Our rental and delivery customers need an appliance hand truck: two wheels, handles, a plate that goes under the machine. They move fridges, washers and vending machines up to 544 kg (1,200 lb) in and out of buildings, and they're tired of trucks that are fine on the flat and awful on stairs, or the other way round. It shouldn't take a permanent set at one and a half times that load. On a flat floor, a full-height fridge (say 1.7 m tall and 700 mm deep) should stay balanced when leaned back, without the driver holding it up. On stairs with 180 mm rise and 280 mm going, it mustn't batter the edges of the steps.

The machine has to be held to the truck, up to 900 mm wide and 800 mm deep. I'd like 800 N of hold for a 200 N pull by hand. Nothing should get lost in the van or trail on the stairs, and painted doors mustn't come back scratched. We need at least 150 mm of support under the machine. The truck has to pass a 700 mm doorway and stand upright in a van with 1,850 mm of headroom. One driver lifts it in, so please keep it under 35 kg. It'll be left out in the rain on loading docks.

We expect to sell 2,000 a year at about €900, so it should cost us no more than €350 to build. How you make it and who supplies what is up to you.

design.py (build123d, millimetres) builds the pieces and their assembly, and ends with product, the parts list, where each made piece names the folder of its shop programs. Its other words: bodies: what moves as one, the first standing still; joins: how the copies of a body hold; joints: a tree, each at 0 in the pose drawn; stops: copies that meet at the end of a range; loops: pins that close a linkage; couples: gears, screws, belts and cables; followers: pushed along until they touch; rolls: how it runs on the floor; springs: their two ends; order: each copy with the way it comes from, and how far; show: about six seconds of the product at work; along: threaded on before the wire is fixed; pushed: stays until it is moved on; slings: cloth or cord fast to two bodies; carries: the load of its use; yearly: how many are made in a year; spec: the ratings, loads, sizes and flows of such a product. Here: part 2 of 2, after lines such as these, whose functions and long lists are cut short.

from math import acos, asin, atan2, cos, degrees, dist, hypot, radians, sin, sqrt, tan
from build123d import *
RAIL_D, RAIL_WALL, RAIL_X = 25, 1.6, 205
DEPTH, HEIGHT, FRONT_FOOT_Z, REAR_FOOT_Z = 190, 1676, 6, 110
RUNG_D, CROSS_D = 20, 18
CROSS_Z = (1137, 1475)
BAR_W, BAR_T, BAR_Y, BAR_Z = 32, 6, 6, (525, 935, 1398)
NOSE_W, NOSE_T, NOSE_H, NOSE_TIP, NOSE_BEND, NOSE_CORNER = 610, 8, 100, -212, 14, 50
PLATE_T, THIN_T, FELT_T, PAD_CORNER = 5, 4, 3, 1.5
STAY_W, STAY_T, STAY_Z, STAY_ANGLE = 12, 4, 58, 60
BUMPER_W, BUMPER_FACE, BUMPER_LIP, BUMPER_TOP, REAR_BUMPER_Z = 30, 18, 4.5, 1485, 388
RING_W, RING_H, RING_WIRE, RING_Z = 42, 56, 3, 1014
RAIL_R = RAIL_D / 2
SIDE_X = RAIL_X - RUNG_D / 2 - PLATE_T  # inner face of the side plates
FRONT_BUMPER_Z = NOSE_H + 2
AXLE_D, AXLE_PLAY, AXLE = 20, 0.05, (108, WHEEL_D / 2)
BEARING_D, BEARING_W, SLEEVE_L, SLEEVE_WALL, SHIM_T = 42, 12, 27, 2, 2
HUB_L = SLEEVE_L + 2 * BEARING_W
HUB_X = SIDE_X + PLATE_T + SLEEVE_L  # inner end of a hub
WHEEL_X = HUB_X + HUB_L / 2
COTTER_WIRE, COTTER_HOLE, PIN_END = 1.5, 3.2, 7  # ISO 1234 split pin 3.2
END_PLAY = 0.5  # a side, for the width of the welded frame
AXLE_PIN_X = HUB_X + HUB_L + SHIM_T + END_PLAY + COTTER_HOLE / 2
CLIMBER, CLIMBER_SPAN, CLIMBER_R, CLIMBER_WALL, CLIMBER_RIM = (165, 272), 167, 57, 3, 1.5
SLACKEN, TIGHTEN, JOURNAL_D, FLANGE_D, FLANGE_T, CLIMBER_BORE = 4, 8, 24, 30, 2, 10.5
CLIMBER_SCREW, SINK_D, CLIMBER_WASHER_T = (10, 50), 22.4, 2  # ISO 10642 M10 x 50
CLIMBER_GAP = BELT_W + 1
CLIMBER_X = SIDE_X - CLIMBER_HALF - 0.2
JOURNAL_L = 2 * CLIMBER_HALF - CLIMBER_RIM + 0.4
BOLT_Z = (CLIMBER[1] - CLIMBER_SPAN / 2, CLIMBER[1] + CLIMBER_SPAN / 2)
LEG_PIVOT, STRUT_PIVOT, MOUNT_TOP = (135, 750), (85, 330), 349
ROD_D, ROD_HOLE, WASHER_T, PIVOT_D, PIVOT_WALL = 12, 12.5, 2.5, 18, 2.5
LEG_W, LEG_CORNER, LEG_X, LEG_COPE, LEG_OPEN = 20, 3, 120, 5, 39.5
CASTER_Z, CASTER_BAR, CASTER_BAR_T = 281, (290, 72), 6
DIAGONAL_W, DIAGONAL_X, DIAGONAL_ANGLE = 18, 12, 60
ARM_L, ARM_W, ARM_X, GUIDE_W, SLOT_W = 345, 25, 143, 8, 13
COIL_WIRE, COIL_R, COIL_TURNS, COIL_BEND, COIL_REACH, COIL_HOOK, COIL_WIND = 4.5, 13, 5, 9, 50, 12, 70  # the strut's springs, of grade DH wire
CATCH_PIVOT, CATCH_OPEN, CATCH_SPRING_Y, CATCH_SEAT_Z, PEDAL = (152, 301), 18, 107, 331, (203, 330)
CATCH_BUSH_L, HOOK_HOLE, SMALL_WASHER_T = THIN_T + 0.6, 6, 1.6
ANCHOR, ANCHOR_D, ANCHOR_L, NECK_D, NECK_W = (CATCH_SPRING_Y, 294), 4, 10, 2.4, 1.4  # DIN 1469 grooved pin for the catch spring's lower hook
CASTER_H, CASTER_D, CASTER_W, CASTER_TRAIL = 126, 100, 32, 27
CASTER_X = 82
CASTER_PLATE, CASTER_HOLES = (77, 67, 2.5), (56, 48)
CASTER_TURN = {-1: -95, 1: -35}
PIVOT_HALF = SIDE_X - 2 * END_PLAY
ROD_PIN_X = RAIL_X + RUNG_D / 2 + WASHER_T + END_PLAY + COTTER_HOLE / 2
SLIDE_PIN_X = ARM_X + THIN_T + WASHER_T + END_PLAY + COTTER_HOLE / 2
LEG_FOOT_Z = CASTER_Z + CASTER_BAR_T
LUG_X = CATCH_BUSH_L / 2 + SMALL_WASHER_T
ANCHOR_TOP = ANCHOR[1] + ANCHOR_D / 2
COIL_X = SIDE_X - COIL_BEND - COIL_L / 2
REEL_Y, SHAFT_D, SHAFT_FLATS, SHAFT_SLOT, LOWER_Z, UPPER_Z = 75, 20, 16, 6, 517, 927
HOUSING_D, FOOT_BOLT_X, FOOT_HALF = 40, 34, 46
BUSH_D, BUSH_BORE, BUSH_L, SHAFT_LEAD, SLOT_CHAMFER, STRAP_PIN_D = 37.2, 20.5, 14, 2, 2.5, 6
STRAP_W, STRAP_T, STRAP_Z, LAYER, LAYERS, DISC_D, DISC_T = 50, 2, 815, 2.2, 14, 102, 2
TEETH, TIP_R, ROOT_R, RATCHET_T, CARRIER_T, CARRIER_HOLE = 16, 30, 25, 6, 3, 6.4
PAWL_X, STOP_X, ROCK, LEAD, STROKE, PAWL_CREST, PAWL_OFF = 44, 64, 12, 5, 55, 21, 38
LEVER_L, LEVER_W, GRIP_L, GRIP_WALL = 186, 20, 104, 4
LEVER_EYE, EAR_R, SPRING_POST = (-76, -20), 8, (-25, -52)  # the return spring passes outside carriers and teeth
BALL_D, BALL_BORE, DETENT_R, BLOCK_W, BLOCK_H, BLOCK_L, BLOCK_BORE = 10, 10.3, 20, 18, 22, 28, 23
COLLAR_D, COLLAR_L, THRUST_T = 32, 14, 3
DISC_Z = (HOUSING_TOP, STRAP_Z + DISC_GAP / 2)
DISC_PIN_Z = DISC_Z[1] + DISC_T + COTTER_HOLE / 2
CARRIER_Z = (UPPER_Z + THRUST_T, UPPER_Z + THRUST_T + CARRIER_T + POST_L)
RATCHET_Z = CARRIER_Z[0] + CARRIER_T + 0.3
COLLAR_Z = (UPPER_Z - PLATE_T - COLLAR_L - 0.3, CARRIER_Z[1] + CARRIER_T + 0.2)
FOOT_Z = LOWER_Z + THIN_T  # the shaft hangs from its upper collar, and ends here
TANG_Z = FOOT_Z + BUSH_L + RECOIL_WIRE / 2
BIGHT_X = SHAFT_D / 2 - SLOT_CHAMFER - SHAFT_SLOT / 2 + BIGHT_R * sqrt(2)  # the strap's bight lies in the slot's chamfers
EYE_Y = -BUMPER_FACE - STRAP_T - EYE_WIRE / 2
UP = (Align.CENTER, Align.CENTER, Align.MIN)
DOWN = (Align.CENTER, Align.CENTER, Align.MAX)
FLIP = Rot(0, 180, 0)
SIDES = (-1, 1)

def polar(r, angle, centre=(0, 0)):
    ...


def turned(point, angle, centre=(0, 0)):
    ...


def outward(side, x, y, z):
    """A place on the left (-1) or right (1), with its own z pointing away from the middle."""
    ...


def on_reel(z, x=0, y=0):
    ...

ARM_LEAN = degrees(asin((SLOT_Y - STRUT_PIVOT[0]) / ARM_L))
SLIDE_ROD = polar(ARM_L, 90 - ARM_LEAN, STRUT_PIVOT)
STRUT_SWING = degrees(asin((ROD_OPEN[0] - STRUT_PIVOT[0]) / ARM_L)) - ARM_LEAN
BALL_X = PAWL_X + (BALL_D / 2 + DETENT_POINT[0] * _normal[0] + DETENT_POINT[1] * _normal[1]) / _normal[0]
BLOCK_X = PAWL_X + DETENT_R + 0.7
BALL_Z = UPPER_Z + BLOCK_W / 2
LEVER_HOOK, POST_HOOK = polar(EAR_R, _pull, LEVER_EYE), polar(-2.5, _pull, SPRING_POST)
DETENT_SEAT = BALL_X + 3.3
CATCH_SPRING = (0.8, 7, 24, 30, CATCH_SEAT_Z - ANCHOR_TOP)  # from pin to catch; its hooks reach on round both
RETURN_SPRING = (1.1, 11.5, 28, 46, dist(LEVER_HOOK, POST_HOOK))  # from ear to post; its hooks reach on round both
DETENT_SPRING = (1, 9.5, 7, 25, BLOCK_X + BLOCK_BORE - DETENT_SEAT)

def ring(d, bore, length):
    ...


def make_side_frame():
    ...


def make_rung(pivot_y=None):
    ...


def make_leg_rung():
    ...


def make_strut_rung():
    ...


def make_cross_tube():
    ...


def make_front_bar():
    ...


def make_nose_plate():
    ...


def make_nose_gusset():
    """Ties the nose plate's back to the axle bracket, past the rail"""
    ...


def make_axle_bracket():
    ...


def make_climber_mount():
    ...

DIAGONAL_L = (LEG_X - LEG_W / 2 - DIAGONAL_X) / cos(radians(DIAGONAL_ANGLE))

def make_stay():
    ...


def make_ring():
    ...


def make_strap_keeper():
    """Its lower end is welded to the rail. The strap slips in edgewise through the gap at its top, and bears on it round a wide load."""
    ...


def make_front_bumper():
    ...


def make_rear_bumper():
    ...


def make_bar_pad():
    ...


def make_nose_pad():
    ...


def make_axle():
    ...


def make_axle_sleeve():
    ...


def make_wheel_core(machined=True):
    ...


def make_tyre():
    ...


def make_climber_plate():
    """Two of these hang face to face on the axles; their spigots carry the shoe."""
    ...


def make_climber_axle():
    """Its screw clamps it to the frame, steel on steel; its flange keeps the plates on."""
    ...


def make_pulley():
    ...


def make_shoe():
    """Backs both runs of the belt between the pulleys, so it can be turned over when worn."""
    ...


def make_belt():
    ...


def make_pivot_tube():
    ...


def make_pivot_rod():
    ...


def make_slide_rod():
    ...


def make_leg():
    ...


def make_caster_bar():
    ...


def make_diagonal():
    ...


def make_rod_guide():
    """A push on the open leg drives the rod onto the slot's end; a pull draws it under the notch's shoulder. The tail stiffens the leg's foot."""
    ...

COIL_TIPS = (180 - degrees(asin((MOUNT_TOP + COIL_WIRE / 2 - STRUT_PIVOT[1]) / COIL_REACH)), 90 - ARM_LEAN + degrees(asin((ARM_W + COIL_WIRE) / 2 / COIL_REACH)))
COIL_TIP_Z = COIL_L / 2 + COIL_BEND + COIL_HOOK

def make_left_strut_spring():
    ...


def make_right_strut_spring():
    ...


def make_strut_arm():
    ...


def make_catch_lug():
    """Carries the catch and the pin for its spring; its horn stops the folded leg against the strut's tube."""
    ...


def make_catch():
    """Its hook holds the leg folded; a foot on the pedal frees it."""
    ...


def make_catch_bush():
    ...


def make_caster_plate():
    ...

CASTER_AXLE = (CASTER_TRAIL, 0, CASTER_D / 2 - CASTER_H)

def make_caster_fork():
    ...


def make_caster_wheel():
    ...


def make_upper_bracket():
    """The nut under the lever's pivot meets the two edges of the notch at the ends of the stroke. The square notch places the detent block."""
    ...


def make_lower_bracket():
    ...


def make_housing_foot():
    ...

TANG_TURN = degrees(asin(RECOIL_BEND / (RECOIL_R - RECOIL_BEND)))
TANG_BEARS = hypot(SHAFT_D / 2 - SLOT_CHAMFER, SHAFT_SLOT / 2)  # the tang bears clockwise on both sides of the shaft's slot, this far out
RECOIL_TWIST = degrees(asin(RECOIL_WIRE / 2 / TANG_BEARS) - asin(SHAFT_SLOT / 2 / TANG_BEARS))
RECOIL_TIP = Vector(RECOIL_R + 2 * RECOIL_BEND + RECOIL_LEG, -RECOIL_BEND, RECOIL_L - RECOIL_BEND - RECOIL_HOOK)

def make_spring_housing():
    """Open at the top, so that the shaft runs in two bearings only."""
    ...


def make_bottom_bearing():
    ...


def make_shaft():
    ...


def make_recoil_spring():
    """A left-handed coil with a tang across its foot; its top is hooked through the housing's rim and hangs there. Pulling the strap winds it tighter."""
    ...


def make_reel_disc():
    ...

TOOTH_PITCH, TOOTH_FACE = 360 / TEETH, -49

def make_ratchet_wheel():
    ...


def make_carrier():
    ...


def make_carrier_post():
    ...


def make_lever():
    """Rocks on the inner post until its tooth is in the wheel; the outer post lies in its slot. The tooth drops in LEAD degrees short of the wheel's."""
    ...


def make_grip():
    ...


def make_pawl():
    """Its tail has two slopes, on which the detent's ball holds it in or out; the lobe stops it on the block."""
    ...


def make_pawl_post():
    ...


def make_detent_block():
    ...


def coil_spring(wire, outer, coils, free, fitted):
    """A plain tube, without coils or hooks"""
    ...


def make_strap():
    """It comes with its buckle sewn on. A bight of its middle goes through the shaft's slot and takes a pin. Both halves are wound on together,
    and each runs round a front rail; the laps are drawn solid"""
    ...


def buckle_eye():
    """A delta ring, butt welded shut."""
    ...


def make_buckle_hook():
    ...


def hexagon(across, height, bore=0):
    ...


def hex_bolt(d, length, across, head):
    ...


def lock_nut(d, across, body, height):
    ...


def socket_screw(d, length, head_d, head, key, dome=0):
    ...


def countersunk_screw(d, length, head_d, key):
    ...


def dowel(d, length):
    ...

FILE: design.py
def neck_pin():
    """A spring's hook lies in its neck. The three ridges that grip its hole are left off"""
    with BuildPart() as part:
        add(dowel(ANCHOR_D, ANCHOR_L))
        with BuildSketch(Plane.XZ), Locations((ANCHOR_D / 2, ANCHOR_L - 1.5 * NECK_W)):
            SlotOverall(ANCHOR_D - NECK_D, NECK_W)
        revolve(mode=Mode.SUBTRACT)
    return part.part


def set_screw():
    with BuildPart() as part:
        Cylinder(3, 8, align=DOWN)
        with Locations((0, 0, -3)):
            add(hexagon(3, 3), mode=Mode.SUBTRACT)
    return part.part

def set_collar():
    with BuildPart() as part:
        add(ring(COLLAR_D, SHAFT_D + 0.05, COLLAR_L))
        with Locations(Pos(Z=COLLAR_L / 2) * Rot(-90, 0, 0)):
            Cylinder(3, COLLAR_D, align=UP, mode=Mode.SUBTRACT)
    return part.part


def split_pin(rod_d):
    """Wire doubled into an eye, with its legs opened; round wire for half-round"""
    r, leg = rod_d / 2, COTTER_WIRE / 2 + 0.05
    with BuildPart() as part:
        with BuildLine(Plane.YZ) as wire:
            half = [(leg + 6, -r - 0.8), (leg, -r - 0.8), (leg, r + 0.4), (3.5, r + 2), (3, r + 6)]
            FilletPolyline(*half, *[(-y, z) for y, z in half[::-1]], radius=1.5)
        with BuildSketch(Plane(wire.wire() @ 0, z_dir=wire.wire() % 0)):
            Circle(COTTER_WIRE / 2)
        sweep()
    return part.part


def bearing_outer_ring():
    """With its balls and seals"""
    with BuildPart() as part:
        add(ring(BEARING_D, 27.2, BEARING_W))
        with Locations((0, 0, 0), (0, 0, BEARING_W)):
            Cylinder(18, 0.6, mode=Mode.SUBTRACT)
    return part.part


def tube_plug():
    """Its ribs are drawn as a plain shank"""
    with BuildPart() as part:
        Cylinder(RAIL_R, 4, align=DOWN)
        fillet(part.edges().sort_by(Axis.Z)[0], 2)
        add(ring(RAIL_D - 2 * RAIL_WALL + 0.08, 18, 12))
    return part.part


def ball():
    with BuildPart() as part:
        Sphere(BALL_D / 2)
    return part.part


if __name__ == "__main__":
    side_frame, rung, leg_rung, strut_rung, cross_tube, front_bar = make_side_frame(), make_rung(), make_leg_rung(), make_strut_rung(), make_cross_tube(), make_front_bar()
    axle_bracket, gusset, climber_mount, stay, keeper = make_axle_bracket(), make_nose_gusset(), make_climber_mount(), make_stay(), make_strap_keeper()
    front_bumper, rear_bumper, bar_pad = make_front_bumper(), make_rear_bumper(), make_bar_pad()
    core, tyre, sleeve = make_wheel_core(), make_tyre(), make_axle_sleeve()
    climber_plate, climber_axle, pulley, shoe, belt = make_climber_plate(), make_climber_axle(), make_pulley(), make_shoe(), make_belt()
    pivot_tube, pivot_rod, leg, diagonal, guide, arm = make_pivot_tube(), make_pivot_rod(), make_leg(), make_diagonal(), make_rod_guide(), make_strut_arm()
    caster_plate, caster_fork, caster_wheel = make_caster_plate(), make_caster_fork(), make_caster_wheel()
    disc, carrier, post = make_reel_disc(), make_carrier(), make_carrier_post()
    inner_ring, outer_ring, shim = ring(27, AXLE_D, BEARING_W), bearing_outer_ring(), ring(28, AXLE_D + 0.2, SHIM_T)
    washer, washer_m10, washer_m6 = ring(24, 13, WASHER_T), ring(20, 10.5, CLIMBER_WASHER_T), ring(12, 6.4, SMALL_WASHER_T)
    axle_pin, rod_pin, collar = split_pin(AXLE_D), split_pin(ROD_D), set_collar()
    bolt_m10, bolt_m8, button_screw, grub = countersunk_screw(*CLIMBER_SCREW, SINK_D, 6), hex_bolt(8, 20, 13, 5.3), socket_screw(6, 20, 10.5, 3.3, 4, dome=2.7), set_screw()
    nut_m10, nut_m8, nut_m6 = lock_nut(10, 16, 8.4, 11.4), lock_nut(8, 13, 6.8, 9.2), lock_nut(6, 10, 5.2, 7)

    along_y, upright = Rot(0, 0, 90), Plane.YZ.location
    bearings = [outward(s, x, *AXLE) for s in SIDES for x in (HUB_X, HUB_X + HUB_L - BEARING_W)]
    climbers = [Pos(s * CLIMBER_X, *CLIMBER) * upright for s in SIDES]
    climber_axles = [outward(s, SIDE_X - JOURNAL_L - FLANGE_T, CLIMBER[0], z) for s in SIDES for z in BOLT_Z]
    casters = [Pos(s * CASTER_X, LEG_PIVOT[0], CASTER_Z) for s in SIDES]
    forks = [place * Rot(Z=CASTER_TURN[s]) for place, s in zip(casters, SIDES)]
    caster_bolts = [place * hole for place in casters for hole in GridLocations(*CASTER_HOLES, 2, 2)]
    pivots = (LEG_PIVOT, STRUT_PIVOT)
    diagonal_top = LEG_FOOT_Z + DIAGONAL_L * sin(radians(DIAGONAL_ANGLE))

    assembly = Compound(children=[
        *[Pos(s * RAIL_X, 0, 0) * side_frame for s in SIDES],  # Side frame
        *[Pos(s * RAIL_X, DEPTH / 2, z) * along_y * rung for s in SIDES for z in CROSS_Z],  # Rung
        *[Pos(s * RAIL_X, DEPTH / 2, LEG_PIVOT[1]) * along_y * leg_rung for s in SIDES],  # Leg rung
        *[Pos(s * RAIL_X, DEPTH / 2, STRUT_PIVOT[1]) * along_y * strut_rung for s in SIDES],  # Strut rung
        *[Pos(0, DEPTH / 2, z) * Rot(90, 0, 0) * cross_tube for z in CROSS_Z],  # Cross tube
        *[Pos(0, BAR_Y, z) * front_bar for z in BAR_Z],  # Front bar
        Pos(0, 0, 0) * make_nose_plate(),  # Nose plate-1
        *[Pos(s * (SIDE_X + PLATE_T / 2), 0, 0) * axle_bracket for s in SIDES],  # Axle bracket
        *[Pos(s * (SIDE_X - PLATE_T / 2), 0, 0) * gusset for s in SIDES],  # Nose gusset
        *[Pos(s * (SIDE_X + PLATE_T / 2), 0, 0) * climber_mount for s in SIDES],  # Climber mount
        *[Pos(s * RAIL_X, RAIL_R, STAY_Z) * upright * Rot(Z=STAY_ANGLE) * stay for s in SIDES],  # Stay
        Pos(-RAIL_X, DEPTH - RAIL_R - (RING_W + RING_WIRE) / 2, RING_Z) * upright * make_ring(),  # Ring-1
        *[Pos(s * RAIL_X, 0, STRAP_Z) * keeper for s in SIDES],  # Strap keeper
        *[Pos(s * RAIL_X, DEPTH, REAR_FOOT_Z) * tube_plug() for s in SIDES],  # Tube plug
        *[Pos(s * RAIL_X, 0, FRONT_BUMPER_Z) * front_bumper for s in SIDES],  # Front bumper
        *[Pos(s * RAIL_X, DEPTH, REAR_BUMPER_Z) * Rot(Z=180) * rear_bumper for s in SIDES],  # Rear bumper
        *[Pos(0, BAR_Y, z) * Rot(90, 0, 0) * bar_pad for z in BAR_Z],  # Bar pad
        Pos(0, -RAIL_R - NOSE_T, (NOSE_H + NOSE_T + NOSE_BEND) / 2) * Rot(90, 0, 0) * make_nose_pad(),  # Nose pad-1

        Pos(0, *AXLE) * make_axle(),  # Axle-1
        *[outward(s, x, *AXLE) * sleeve for s in SIDES for x in (HUB_X - SLEEVE_L, HUB_X + BEARING_W)],  # Axle sleeve
        *[outward(s, WHEEL_X, *AXLE) * core for s in SIDES],  # Wheel core
        *[outward(s, WHEEL_X, *AXLE) * tyre for s in SIDES],  # Tyre
        *[place * inner_ring for place in bearings],  # Bearing inner ring
        *[place * outer_ring for place in bearings],  # Bearing outer ring
        *[outward(s, HUB_X + HUB_L + END_PLAY, *AXLE) * shim for s in SIDES],  # Axle washer
        *[Pos(s * AXLE_PIN_X, *AXLE) * axle_pin for s in SIDES],  # Axle split pin

        *[place * turn * Pos(Z=-CLIMBER_GAP / 2) * climber_plate for place in climbers for turn in (Rot(), FLIP)],  # Climber plate
        *[outward(s, CLIMBER_X, CLIMBER[0], z) * pulley for s in SIDES for z in BOLT_Z],  # Pulley
        *[place * shoe for place in climbers],  # Shoe
        *[place * belt for place in climbers],  # Belt
        *[place * climber_axle for place in climber_axles],  # Climber axle
        *[place * FLIP * bolt_m10 for place in climber_axles],  # Climber bolt
        *[outward(s, SIDE_X + PLATE_T, CLIMBER[0], z) * washer_m10 for s in SIDES for z in BOLT_Z],  # Washer M10
        *[outward(s, SIDE_X + PLATE_T + CLIMBER_WASHER_T, CLIMBER[0], z) * nut_m10 for s in SIDES for z in BOLT_Z],  # Nut M10

        *[Pos(-PIVOT_HALF, *at) * upright * pivot_tube for at in pivots],  # Pivot tube
        *[Pos(0, *at) * pivot_rod for at in pivots],  # Pivot rod
        Pos(0, *SLIDE_ROD) * make_slide_rod(),  # Slide rod-1
        *[outward(s, RAIL_X + RUNG_D / 2 + END_PLAY, *at) * washer for at in pivots for s in SIDES],  # Washer
        *[outward(s, ARM_X + THIN_T + END_PLAY, *SLIDE_ROD) * washer for s in SIDES],  # Washer
        *[outward(s, SIDE_X + i * WASHER_T, *LEG_PIVOT) * washer for s in SIDES for i in (0, 1)],  # Washer
        *[Pos(s * x, *at) * rod_pin for x, at in zip((ROD_PIN_X, ROD_PIN_X, SLIDE_PIN_X), (*pivots, SLIDE_ROD)) for s in SIDES],  # Rod split pin
        *[Pos(s * (ARM_X + THIN_T / 2), *STRUT_PIVOT) * upright * Rot(Z=90 - ARM_LEAN) * arm for s in SIDES],  # Strut arm
        Pos(-COIL_X, *STRUT_PIVOT) * upright * make_left_strut_spring(),  # Left strut spring-1
        Pos(COIL_X, *STRUT_PIVOT) * upright * make_right_strut_spring(),  # Right strut spring-1
        *[Pos(s * LEG_X, LEG_PIVOT[0], LEG_FOOT_Z) * Rot(0, -90, 0) * leg for s in SIDES],  # Leg
        *[Pos(s * LEG_X, 0, 0) * guide for s in SIDES],  # Rod guide
        Pos(0, LEG_PIVOT[0], CASTER_Z) * make_caster_bar(),  # Caster bar-1

        *[Pos(s * (LEG_X - LEG_W / 2), LEG_PIVOT[0], diagonal_top) * Rot(-90, 90 + 90 * s, 0) * Rot(Z=DIAGONAL_ANGLE) * diagonal for s in SIDES],  # Diagonal
        Pos(LUG_X + THIN_T / 2, 0, 0) * make_catch_lug(),  # Catch lug-1
        Pos(0, 0, 0) * make_catch(),  # Catch-1
        outward(1, -CATCH_BUSH_L / 2, *CATCH_PIVOT) * make_catch_bush(),  # Catch bush-1
        *[outward(s, CATCH_BUSH_L / 2, *CATCH_PIVOT) * washer_m6 for s in SIDES],  # Washer M6
        outward(-1, LUG_X, *CATCH_PIVOT) * button_screw,  # Catch screw-1
        outward(1, LUG_X + THIN_T, *CATCH_PIVOT) * nut_m6,  # Nut M6-1
        outward(-1, -LUG_X - THIN_T, *ANCHOR) * neck_pin(),  # Anchor pin-1
        Pos(0, CATCH_SPRING_Y, ANCHOR_TOP) * coil_spring(*CATCH_SPRING),  # Catch spring-1
        *[place * caster_plate for place in casters],  # Caster plate
        *[place * caster_fork for place in forks],  # Caster fork

        *[place * Pos(*CASTER_AXLE) * Rot(90, 0, 0) * caster_wheel for place in forks],  # Caster wheel
        *[place * Pos(Z=CASTER_BAR_T) * bolt_m8 for place in caster_bolts],  # Bolt M8
        *[place * Pos(Z=-CASTER_PLATE[2]) * FLIP * nut_m8 for place in caster_bolts],  # Nut M8

        on_reel(UPPER_Z) * make_upper_bracket(),  # Upper bracket-1
        on_reel(LOWER_Z) * make_lower_bracket(),  # Lower bracket-1
        on_reel(LOWER_Z) * make_housing_foot(),  # Housing foot-1
        on_reel(FOOT_Z) * make_spring_housing(),  # Spring housing-1
        *[on_reel(FOOT_Z, s * FOOT_BOLT_X) * bolt_m8 for s in SIDES],  # Bolt M8
        *[on_reel(LOWER_Z - THIN_T, s * FOOT_BOLT_X) * FLIP * nut_m8 for s in SIDES],  # Nut M8
        on_reel(FOOT_Z) * make_bottom_bearing(),  # Bottom bearing-1
        on_reel(TANG_Z) * Rot(Z=RECOIL_TWIST) * make_recoil_spring(),  # Recoil spring-1
        on_reel(0) * make_shaft(),  # Shaft-1
        *[on_reel(z) * disc for z in DISC_Z],  # Reel disc
        on_reel(DISC_PIN_Z) * Rot(0, 90, 0) * split_pin(SHAFT_D),  # Shaft split pin-1
        *[on_reel(z) * collar for z in COLLAR_Z],  # Set collar
        *[on_reel(z + COLLAR_L / 2, 0, r + 8) * Rot(-90, 0, 0) * grub for z, r in zip(COLLAR_Z, (SHAFT_D / 2, SHAFT_FLATS / 2))],  # Set screw
        on_reel(UPPER_Z) * ring(37, 21, THRUST_T),  # Thrust washer-1
        on_reel(RATCHET_Z) * make_ratchet_wheel(),  # Ratchet wheel-1
        *[on_reel(z) * carrier for z in CARRIER_Z],  # Carrier
        *[on_reel(CARRIER_Z[0] + CARRIER_T, -x) * post for x in (PAWL_X, STOP_X)],  # Carrier post
        *[on_reel(CARRIER_Z[1] + CARRIER_T, -x) * button_screw for x in (PAWL_X, STOP_X)],  # Carrier screw
        *[on_reel(CARRIER_Z[0], -x) * FLIP * nut_m6 for x in (PAWL_X, STOP_X)],  # Nut M6
        on_reel(RATCHET_Z) * make_lever(),  # Lever-1
        on_reel(RATCHET_Z + RATCHET_T / 2, -LEVER_L - GRIP_WALL) * make_grip(),  # Grip-1
        on_reel(UPPER_Z - PLATE_T + 20, *SPRING_POST) * socket_screw(5, 20, 8.5, 5, 4),  # Spring post-1
        on_reel(UPPER_Z, *SPRING_POST) * hexagon(8, 2.5, 5),  # Thin nut-1
        on_reel(RATCHET_Z + RATCHET_T / 2, *POST_HOOK) * Plane((0, 0), z_dir=Vector(LEVER_HOOK) - POST_HOOK).location * coil_spring(*RETURN_SPRING),  # Return spring-1
        on_reel(UPPER_Z, PAWL_X) * make_pawl_post(),  # Pawl post-1
        on_reel(RATCHET_Z) * make_pawl(),  # Pawl-1
        on_reel(CARRIER_Z[1], PAWL_X) * ring(16, 8.4, SMALL_WASHER_T),  # Washer M8-1
        on_reel(CARRIER_Z[1] + SMALL_WASHER_T, PAWL_X) * hex_bolt(8, 30, 13, 5.3),  # Pawl screw-1
        on_reel(UPPER_Z - PLATE_T, PAWL_X) * FLIP * nut_m8,  # Nut M8-11
        on_reel(BALL_Z, BLOCK_X) * Rot(0, -90, 0) * make_detent_block(),  # Detent block-1
        on_reel(BALL_Z, BALL_X) * ball(),  # Detent ball-1
        on_reel(BALL_Z, DETENT_SEAT) * upright * coil_spring(*DETENT_SPRING),  # Detent spring-1

        Pos(0, 0, STRAP_Z) * make_strap(),  # Strap-1
        on_reel(STRAP_Z - STRAP_W / 2, -BIGHT_X) * dowel(STRAP_PIN_D, STRAP_W),  # Strap pin-1
        Pos(0, EYE_Y, STRAP_Z) * buckle_eye(),  # Buckle eye-1
        Pos(0, EYE_Y, STRAP_Z) * make_buckle_hook(),  # Buckle hook-1
    ])

PAINT, ZINC, STEEL = "#55555b paint", "zinc steel", "structural steel S355"


def made(material, finish, *names):
    return {name: {"folder": name.lower().replace(" ", "_"), "material": material, "finish": finish} for name in names}


def copies(name, *numbers):
    return [f"{name}-{n}" for n in numbers]


def put(names, way, travel, **more):
    return {"put": [names] if isinstance(names, str) else names, "from": way, "travel": travel, **more}


def hinge(name, on, at, axis, **more):
    return {"name": name, "type": "hinge", "on": on, "moves": name, "at": list(at), "axis": list(axis), **more}


X, Y, Z, LEFT, FRONT, BELOW = [1, 0, 0], [0, 1, 0], [0, 0, 1], [-1, 0, 0], [0, -1, 0], [0, 0, -1]
WEBBING = {"bought": "polyester webbing 50 x 2, 4.1 m long, with sewn end loops and a soft polyester felt flap 160 x 80 x 2", "material": "fabric", "finish": "#cfcfd6 fabric"}
CASTER = {"bought": "swivel caster 100 x 32, nylon wheel, plate 77 x 67, 150 kg", "material": "steel", "finish": ZINC}
BEARING = {"bought": "ball bearing 6004-2RS, 20 x 42 x 12, rubber sealed and greased", "material": "steel", "finish": "steel"}
SPLIT_PIN = {"material": "steel", "finish": ZINC, "flexible": True}
HAND = {-1: "left", 1: "right"}

pieces = {
    **made(STEEL, PAINT, "Side frame", "Rung", "Leg rung", "Strut rung", "Cross tube", "Front bar", "Nose plate", "Nose gusset", "Axle bracket", "Climber mount", "Stay",
           "Pivot tube", "Strut arm", "Leg", "Rod guide", "Caster bar", "Diagonal", "Catch lug", "Upper bracket", "Lower bracket"),
    **made("mild steel S235", PAINT, "Ring", "Strap keeper", "Housing foot", "Spring housing", "Detent block"),
    **made("mild steel S235", ZINC, "Axle sleeve", "Reel disc"),
    **made(STEEL, ZINC, "Carrier"),
    **made("alloy steel 42CrMo4", "blackened steel", "Axle"),  # black zinc
    **made("alloy steel 42CrMo4", ZINC, "Shaft"),  # like the axle, from bright bar that is sold quenched and tempered
    **made("steel C45", ZINC, "Pivot rod", "Slide rod", "Ratchet wheel", "Lever", "Pawl", "Buckle hook"),
    **made("steel C45", "blackened steel", "Catch"),  # black zinc
    **made("free-cutting steel 11SMnPb30", ZINC, "Climber axle", "Carrier post", "Pawl post", "Catch bush"),
    **made("spring steel", ZINC, "Catch spring", "Return spring", "Detent spring", "Recoil spring", "Left strut spring", "Right strut spring"),  # of zinc-coated wire
    **made("aluminium A380", "aluminium", "Wheel core", "Climber plate"),
    **made("PVC", "#2e2e34 plastic", "Front bumper", "Rear bumper"),
    **made("felt", "black felt", "Bar pad", "Nose pad"),
    **made("rubber NR", "#3a3a3c rubber", "Tyre"),
    **made("rubber", "black rubber", "Grip"),
    **made("acetal (POM)", "white plastic", "Pulley", "Shoe", "Bottom bearing"),
    "Strap": WEBBING,
    "Buckle eye": {"bought": "welded delta ring for 50 mm webbing, 6 mm wire, heat treated, 10 kN breaking load", "material": "steel", "finish": ZINC},
    "Caster plate": {**CASTER, "grams": 130}, "Caster fork": {**CASTER, "grams": 260},
    "Caster wheel": {**CASTER, "material": "PA6", "finish": "#b4b6b8 plastic", "grams": 180},
    "Tube plug": {"bought": "ribbed plug for 25 mm round tube", "material": "LDPE", "finish": "black plastic"},
    "Belt": {"bought": "wrapped V-belt B26, 17 x 11", "material": "rubber", "finish": "#3a3a3c rubber"},
    "Bearing inner ring": BEARING, "Bearing outer ring": BEARING,
    "Axle washer": {"bought": "DIN 988 support washer 20 x 28 x 2", "material": "steel", "finish": ZINC},
    "Axle split pin": {"bought": "split pin 3.2 x 28, ISO 1234", **SPLIT_PIN},
    "Shaft split pin": {"bought": "split pin 3.2 x 28, ISO 1234", **SPLIT_PIN},
    "Rod split pin": {"bought": "split pin 3.2 x 20, ISO 1234", **SPLIT_PIN},
    "Anchor pin": {"bought": "grooved pin with neck 4 x 10, DIN 1469 C", "material": "steel", "finish": ZINC},
    "Set collar": {"bought": "DIN 705 set collar 20", "material": "steel", "finish": ZINC,
                   "threads": [{"male": False, "d": 6, "pitch": 1, "from": [0, SHAFT_D / 2, COLLAR_L / 2], "to": [0, COLLAR_D / 2, COLLAR_L / 2]}]},
    "Strap pin": {"bought": "ISO2338 6x50", "finish": "stainless steel"},
    **{name: {"bought": size, "finish": "black zinc flake"} for name, size in {
        "Climber bolt": "ISO10642 M10x50", "Carrier screw": "ISO7380 M6x20", "Catch screw": "ISO7380 M6x20",
        "Spring post": "ISO4762 M5x20", "Set screw": "ISO4026 M6x8"}.items()},  # the set screws go in with thread locker
    **{name: {"bought": size} for name, size in {
        "Bolt M8": "ISO4017 M8x20", "Pawl screw": "ISO4017 M8x30", "Nut M10": "ISO7040 M10", "Nut M8": "ISO7040 M8", "Nut M6": "ISO7040 M6", "Thin nut": "ISO4035 M5",
        "Washer": "ISO7089 M12", "Washer M10": "ISO7089 M10", "Washer M8": "ISO7089 M8", "Washer M6": "ISO7089 M6", "Thrust washer": "ISO7089 M20",
        "Detent ball": "BALL 10"}.items()},
}

pieces["Upper bracket"]["threads"] = [{"male": False, "d": 5, "pitch": 0.8, "from": [*SPRING_POST, 0], "to": [*SPRING_POST, -PLATE_T]}]

bodies = {
    "frame": [],
    "strut": ["Pivot tube-2", "Slide rod-1", *copies("Strut arm", 1, 2), *copies("Washer", 5, 6), *copies("Rod split pin", 5, 6)],
    "leg": ["Pivot tube-1", "Caster bar-1", "Catch lug-1", "Catch bush-1", "Catch screw-1", "Nut M6-1", "Anchor pin-1", "Catch spring-1", *copies("Bolt M8", *range(1, 9)), *copies("Nut M8", *range(1, 9)),
            *[f"{name}-{n}" for name in ("Leg", "Rod guide", "Diagonal", "Caster plate", "Washer M6") for n in (1, 2)]],
    "catch": ["Catch-1"],
    # the discs lie loose on the shaft and go round with the strap
    "reel": ["Shaft-1", "Ratchet wheel-1", "Shaft split pin-1", "Strap pin-1", *[f"{name}-{n}" for name in ("Reel disc", "Set collar", "Set screw") for n in (1, 2)]],
    "carrier": [*copies("Nut M6", 2, 3), *[f"{name}-{n}" for name in ("Carrier", "Carrier post", "Carrier screw") for n in (1, 2)]],
    "lever": ["Lever-1", "Grip-1"],
    "pawl": ["Pawl-1"],
    "detent": ["Detent ball-1"],
}
joints = [
    # The catch holds the strut folded; swung out, its rod is locked in the guides' notches
    hinge("strut", "frame", (0, *STRUT_PIVOT), LEFT, range=[0, STRUT_SWING], after={"catch": CATCH_OPEN}, holds_by=["Catch-1", "Pivot tube-2"]),
    hinge("leg", "frame", (0, *LEG_PIVOT), X),
    hinge("catch", "leg", (0, *CATCH_PIVOT), LEFT, range=[0, CATCH_OPEN]),
    hinge("reel", "frame", (0, REEL_Y, UPPER_Z), Z, after={"pawl": PAWL_OFF}),
    hinge("carrier", "frame", (0, REEL_Y, RATCHET_Z), BELOW, range=[0, STROKE]),
    hinge("lever", "carrier", (-PAWL_X, REEL_Y, RATCHET_Z), BELOW, range=[0, ROCK]),
    hinge("pawl", "frame", (PAWL_X, REEL_Y, RATCHET_Z), Z, range=[0, PAWL_OFF], holds_by=["Detent ball-1", "Pawl-1"]),
    {"name": "detent", "type": "slide", "on": "frame", "moves": "detent", "at": [BALL_X, REEL_Y, BALL_Z], "axis": X, "range": [0, 4]},
]
joins = [  # the welds are MIG
    ["Ring-1", "Side frame-1", "weld"], ["Upper bracket-1", "Front bar-2", "weld"], ["Lower bracket-1", "Front bar-1", "weld"],
    ["Detent block-1", "Upper bracket-1", "weld"], ["Spring housing-1", "Housing foot-1", "weld"],
    ["Catch lug-1", "Caster bar-1", "weld"], ["Anchor pin-1", "Catch lug-1", "press"],
    *[[f"Bar pad-{n}", f"Front bar-{n}", "glue"] for n in (1, 2, 3)], ["Nose pad-1", "Nose plate-1", "glue"], ["Grip-1", "Lever-1", "glue"],
    ["Strap-1", "Buckle eye-1", "linked"], ["Strap-1", "Buckle hook-1", "linked"],  # in sewn loops
]
couples, strut_springs, sides, climber_steps, wheel_steps, caster_steps = [], [], [], [], [], []
for n, s in enumerate(SIDES, 1):
    hand, two, out, inward = HAND[s], (2 * n - 1, 2 * n), [s, 0, 0], [-s, 0, 0]
    pulleys = copies("Pulley", *two)
    rungs = [f"Rung-{2 * n}", f"Rung-{2 * n - 1}", f"Leg rung-{n}", f"Strut rung-{n}"]
    bodies |= {f"{hand} wheel": [f"Wheel core-{n}", f"Tyre-{n}", *copies("Bearing outer ring", *two)],
               f"{hand} swivel": [f"Caster fork-{n}"], f"{hand} caster": [f"Caster wheel-{n}"],
               f"{hand} lower pulley": pulleys[:1], f"{hand} upper pulley": pulleys[1:]}
    joints += [hinge(f"{hand} wheel", "frame", (s * WHEEL_X, *AXLE), X),
               hinge(f"{hand} swivel", "leg", (s * CASTER_X, LEG_PIVOT[0], CASTER_Z), Z),
               hinge(f"{hand} caster", f"{hand} swivel", (*polar(CASTER_TRAIL, CASTER_TURN[s], (s * CASTER_X, LEG_PIVOT[0])), CASTER_Z + CASTER_AXLE[2]), (*polar(1, CASTER_TURN[s] + 90), 0)),
               *[hinge(f"{hand} {end} pulley", "frame", (s * CLIMBER_X, CLIMBER[0], z), X) for end, z in zip(("lower", "upper"), BOLT_Z)]]
    couples += [{"follows": f"{hand} upper pulley", "drive": f"{hand} lower pulley", "between": pulleys[::-1], "belt": f"Belt-{n}"}]
    strut_springs += [{"copy": f"{hand.title()} strut spring-1", "from": ["frame", [s * (COIL_X + COIL_TIP_Z), *polar(COIL_REACH, COIL_TIPS[0], STRUT_PIVOT)]],
                       "to": ["strut", [s * (COIL_X - COIL_TIP_Z), *polar(COIL_REACH, COIL_TIPS[1], STRUT_PIVOT)]]}]
    joins += [[copy, f"Side frame-{n}", "weld"] for copy in (*rungs, *copies("Front bar", 1, 2, 3), "Nose plate-1", f"Axle bracket-{n}", f"Climber mount-{n}", f"Stay-{n}", f"Strap keeper-{n}")]
    joins += [[f"{a}-{n}", b if "-" in b else f"{b}-{n}", "weld"] for a, b in (
        ("Nose gusset", "Nose plate-1"), ("Nose gusset", "Axle bracket"), ("Stay", "Strut rung"), ("Climber mount", "Strut rung"), ("Strut arm", "Pivot tube-2"),
        ("Leg", "Pivot tube-1"), ("Leg", "Caster bar-1"), ("Rod guide", "Leg"), ("Diagonal", "Leg"), ("Diagonal", "Caster bar-1"))]
    joins += [["Cross tube-1", rungs[1], "weld"], ["Cross tube-2", rungs[0], "weld"], *[[f"{end} bumper-{n}", f"Side frame-{n}", how] for end in ("Front", "Rear") for how in ("glue", "snap")],
              [f"Tube plug-{n}", f"Side frame-{n}", "press"], [f"Tyre-{n}", f"Wheel core-{n}", "overmould"], *[[f"Bearing outer ring-{i}", f"Wheel core-{n}", "press"] for i in two]]
    sides += [{"group": f"{hand} side", "steps": [
        {"put": [f"Side frame-{n}"]}, put(rungs, BELOW, HEIGHT), put(f"Stay-{n}", out, 40), put([f"Axle bracket-{n}", f"Climber mount-{n}"], inward, 40),
        put(f"Strap keeper-{n}", Y, 30), *([put("Ring-1", FRONT, 30)] if s < 0 else [])]}]
    climber_steps += [{"group": f"{hand} climber", "steps": [
        {"put": [f"Climber plate-{two[0]}"]}, put([f"Shoe-{n}", *pulleys], X, 30), put(f"Belt-{n}", X, 30), put(f"Climber plate-{two[1]}", X, 30),
        put(copies("Climber axle", *two), inward, 40)]},
        put(f"@{hand} climber", Y, 200), put(copies("Climber bolt", *two), inward, 60),
        put(copies("Washer M10", *two), out, 30), put(copies("Nut M10", *two), out, 30)]  # the upper axle is pushed up until the belt is taut
    wheel_steps += [{"group": f"{hand} wheel", "steps": [
        {"put": [f"Wheel core-{n}"]}, put(f"Tyre-{n}", out, 60),
        put([f"Bearing inner ring-{two[0]}", f"Bearing outer ring-{two[0]}"], inward, 20), put(f"Axle sleeve-{two[1]}", out, 50),
        put([f"Bearing inner ring-{two[1]}", f"Bearing outer ring-{two[1]}"], out, 20)]},
        put(f"Axle sleeve-{two[0]}", out, 100), put(f"@{hand} wheel", out, 80), put(f"Axle washer-{n}", out, 20), {"put": [f"Axle split pin-{n}"], "in_place": "opened"}]
    caster_steps += [put([f"Caster plate-{n}", f"Caster fork-{n}", f"Caster wheel-{n}"], BELOW, 20)]

order = [
    *sides, {"put": ["@left side"]}, put(copies("Cross tube", 1, 2), X, 30), put("@right side", X, 40),
    put(copies("Front bar", 1, 2, 3), Y, 30), put("Nose plate-1", FRONT, 30), put("Nose gusset-1", X, 20), put("Nose gusset-2", LEFT, 20),
    put(["Upper bracket-1", "Lower bracket-1"], Y, 30), put("Detent block-1", Z, 30),
    put("Detent spring-1", LEFT, 30),  # set in grease, after the frame is coated and while the way into the block's bore is open
    put(copies("Tube plug", 1, 2), BELOW, 20), put(copies("Front bumper", 1, 2), FRONT, 30), put(copies("Rear bumper", 1, 2), Y, 30), put([*copies("Bar pad", 1, 2, 3), "Nose pad-1"], FRONT, 30),
    {"group": "strut", "steps": [{"put": ["Pivot tube-2"]}, put(copies("Strut arm", 1, 2), Z, 20), put("Left strut spring-1", LEFT, 60), put("Right strut spring-1", X, 60)]},
    {"put": ["@strut"], "path": [[0, 0, 45], [450, 0, 0]]}, put("Pivot rod-2", X, 470),  # the springs are wound by swinging the strut up
    {"group": "housing", "steps": [{"put": ["Housing foot-1"]}, put("Spring housing-1", Z, 20), put("Bottom bearing-1", Z, 280), put("Recoil spring-1", Z, 280)]},
    put("@housing", Y, 100), put(copies("Bolt M8", 9, 10), Z, 30), put(copies("Nut M8", 9, 10), BELOW, 20),
    put([*copies("Reel disc", 1, 2), "Set collar-1"], Y, 110), put("Shaft-1", Z, 450), {"put": ["Shaft split pin-1"], "in_place": "opened"}, put("Set screw-1", Y, 15),
    put("Thrust washer-1", Z, 40), put("Carrier-1", Z, 40), put(["Ratchet wheel-1", *copies("Carrier post", 1, 2)], Z, 40),
    put("Lever-1", Z, 20), {"put": ["Grip-1"], "from": LEFT, "travel": 110}, put("Carrier-2", Z, 30), put(copies("Carrier screw", 1, 2), Z, 30), put(copies("Nut M6", 2, 3), BELOW, 20),
    put("Set collar-2", Z, 20), put("Set screw-2", Y, 15), put("Thin nut-1", Z, 20), put("Spring post-1", Z, 30), put("Return spring-1", Z, 30),
    {"put": ["Detent ball-1"], "path": [[-9, 0, 0], [0, 0, 30]]},
    put("Pawl post-1", Z, 20), put("Pawl-1", Z, 20), put("Washer M8-1", Z, 10), put("Pawl screw-1", Z, 40), put("Nut M8-11", BELOW, 20),
    *climber_steps,
    {"group": "leg", "steps": [{"put": ["Caster bar-1"]}, put(copies("Leg", 1, 2), Z, 20), put("Pivot tube-1", Z, 20), put("Catch lug-1", Z, 20),
                               put(copies("Diagonal", 1, 2), Y, 30), put(copies("Rod guide", 1, 2), Y, 20)]},

    put("@leg", Y, 150), *[{"put": [f"Washer-{n}"], "path": [[0, 0, 30], [inward, 0, 0], [0, 100, 0]]} for n, inward in ((8, 30), (7, 30), (10, -30), (9, -30))],
    put("Pivot rod-1", X, 470), put("Slide rod-1", X, 400),
    put(copies("Washer", 1, 3, 5), LEFT, 20), put(copies("Washer", 2, 4, 6), X, 20), {"put": copies("Rod split pin", *range(1, 7)), "in_place": "opened"},
    put("Anchor pin-1", LEFT, 10), put("Washer M6-2", LEFT, 10), put("Catch-1", Z, 70), put("Catch bush-1", LEFT, 10), put("Washer M6-1", LEFT, 10), put("Catch screw-1", LEFT, 25), put("Nut M6-1", X, 12), put("Catch spring-1", LEFT, 15),
    *caster_steps, put(copies("Nut M8", 1, 3, 5, 7), FRONT, 30), put(copies("Nut M8", 2, 4, 6, 8), Y, 30),
    {"put": copies("Bolt M8", 1, 3, 5, 7), "path": [[0, 0, 22], [0, -60, 0]]}, {"put": copies("Bolt M8", 2, 4, 6, 8), "path": [[0, 0, 22], [0, 60, 0]]},
    put("Axle-1", X, 600), *wheel_steps,
    put("Buckle eye-1", FRONT, 30), {"put": ["Buckle hook-1"], "path": [[-16, 0, 0], [0, 14, 0], [0, 0, -80]]},
    {"put": ["Strap pin-1"], "path": [[-50, 0, 0], [0, 100, 0]]},
    {"put": ["Strap-1"], "in_place": "wound"},  # ready sewn: pinned, wound on, given three more turns for the spring, and slipped into the keepers
]

show = [
    {"move": {"roll": 200}, "seconds": 1},
    {"move": {"catch": CATCH_OPEN}, "seconds": 0.5}, {"move": {"strut": STRUT_SWING}, "seconds": 1.5}, {"move": {"catch": 0}, "seconds": 0.3},
    {"move": {"left swivel": 180, "right swivel": 125, "left lower pulley": 360, "right lower pulley": 360}, "seconds": 1},
    {"move": {"lever": ROCK}, "seconds": 0.3}, {"move": {"carrier": LEAD + TOOTH_PITCH - 8.5, "pawl": 10}, "seconds": 0.4, "steady": True},
    {"move": {"carrier": LEAD + TOOTH_PITCH - 0.5}, "seconds": 0.2, "steady": True}, {"move": {"pawl": 0}, "seconds": 0.1},
    {"move": {"lever": 0}, "seconds": 0.3}, {"move": {"carrier": 0}, "seconds": 0.4},
]

product = {
    "name": "Appliance hand truck", "yearly": 2000, "pieces": pieces, "bodies": bodies, "joins": joins, "joints": joints, "couples": couples, "order": order,
    "loops": [{"between": ["leg", "strut"], "type": "slot", "at": [0, *SLIDE_ROD], "axis": X, "along": Z}],
    "slings": [["Strap-1", "frame", "reel"]],  # the strap runs freely round the rails and is held by its pin only
    "followers": [{"joint": "detent", "between": ["Detent ball-1", "Pawl-1"], "toward": -1}, {"joint": "reel", "between": ["Ratchet wheel-1", "Lever-1"], "pushed": True}],
    "stops": [{"joint": "strut", "at": 0, "between": ["Catch lug-1", "Pivot tube-2"]}, {"joint": "strut", "at": STRUT_SWING, "between": ["Slide rod-1", "Rod guide-1"]},
              *[{"joint": "catch", "at": at, "between": ["Catch-1", "Caster bar-1"]} for at in (0, CATCH_OPEN)],
              *[{"joint": "carrier", "at": at, "between": ["Nut M6-2", "Upper bracket-1"]} for at in (0, STROKE)],
              *[{"joint": "lever", "at": at, "between": ["Lever-1", "Carrier post-2"]} for at in (0, ROCK)],
              {"joint": "pawl", "at": 0, "between": ["Pawl-1", "Ratchet wheel-1"]}, {"joint": "pawl", "at": PAWL_OFF, "between": ["Pawl-1", "Detent block-1"]}],
    "springs": [{"copy": "Catch spring-1", "from": ["leg", [0, CATCH_SPRING_Y, ANCHOR_TOP]], "to": ["catch", [0, CATCH_SPRING_Y, CATCH_SEAT_Z]]},
                {"copy": "Return spring-1", "from": ["frame", on_reel(RATCHET_Z + RATCHET_T / 2, *POST_HOOK).position], "to": ["lever", on_reel(RATCHET_Z + RATCHET_T / 2, *LEVER_HOOK).position]},
                {"copy": "Detent spring-1", "from": ["detent", [DETENT_SEAT, REEL_Y, BALL_Z]], "to": ["frame", [BLOCK_X + BLOCK_BORE, REEL_Y, BALL_Z]]},
                {"copy": "Recoil spring-1", "from": ["reel", on_reel(TANG_Z, *turned((-TANG_BEARS, 0), RECOIL_TWIST)).position], "to": ["frame", on_reel(TANG_Z).position + RECOIL_TIP.rotate(Axis.Z, RECOIL_TWIST - TANG_TURN)]},
                *strut_springs],
    "carries": [{"on": ["Nose plate-1"], "newtons": 5340}],
    "rolls": {"along": FRONT, "wheels": [["left wheel", "Tyre-1"], ["right wheel", "Tyre-2"]]},
    "spec": {"size": [NOSE_W, None, HEIGHT], "grams": 34000,
             "loads": [{"on": "Nose plate-1", "newtons": 5340, "way": BELOW}, {"on": "Grip-1", "newtons": 200, "way": Y}]},
    "show": show,
}
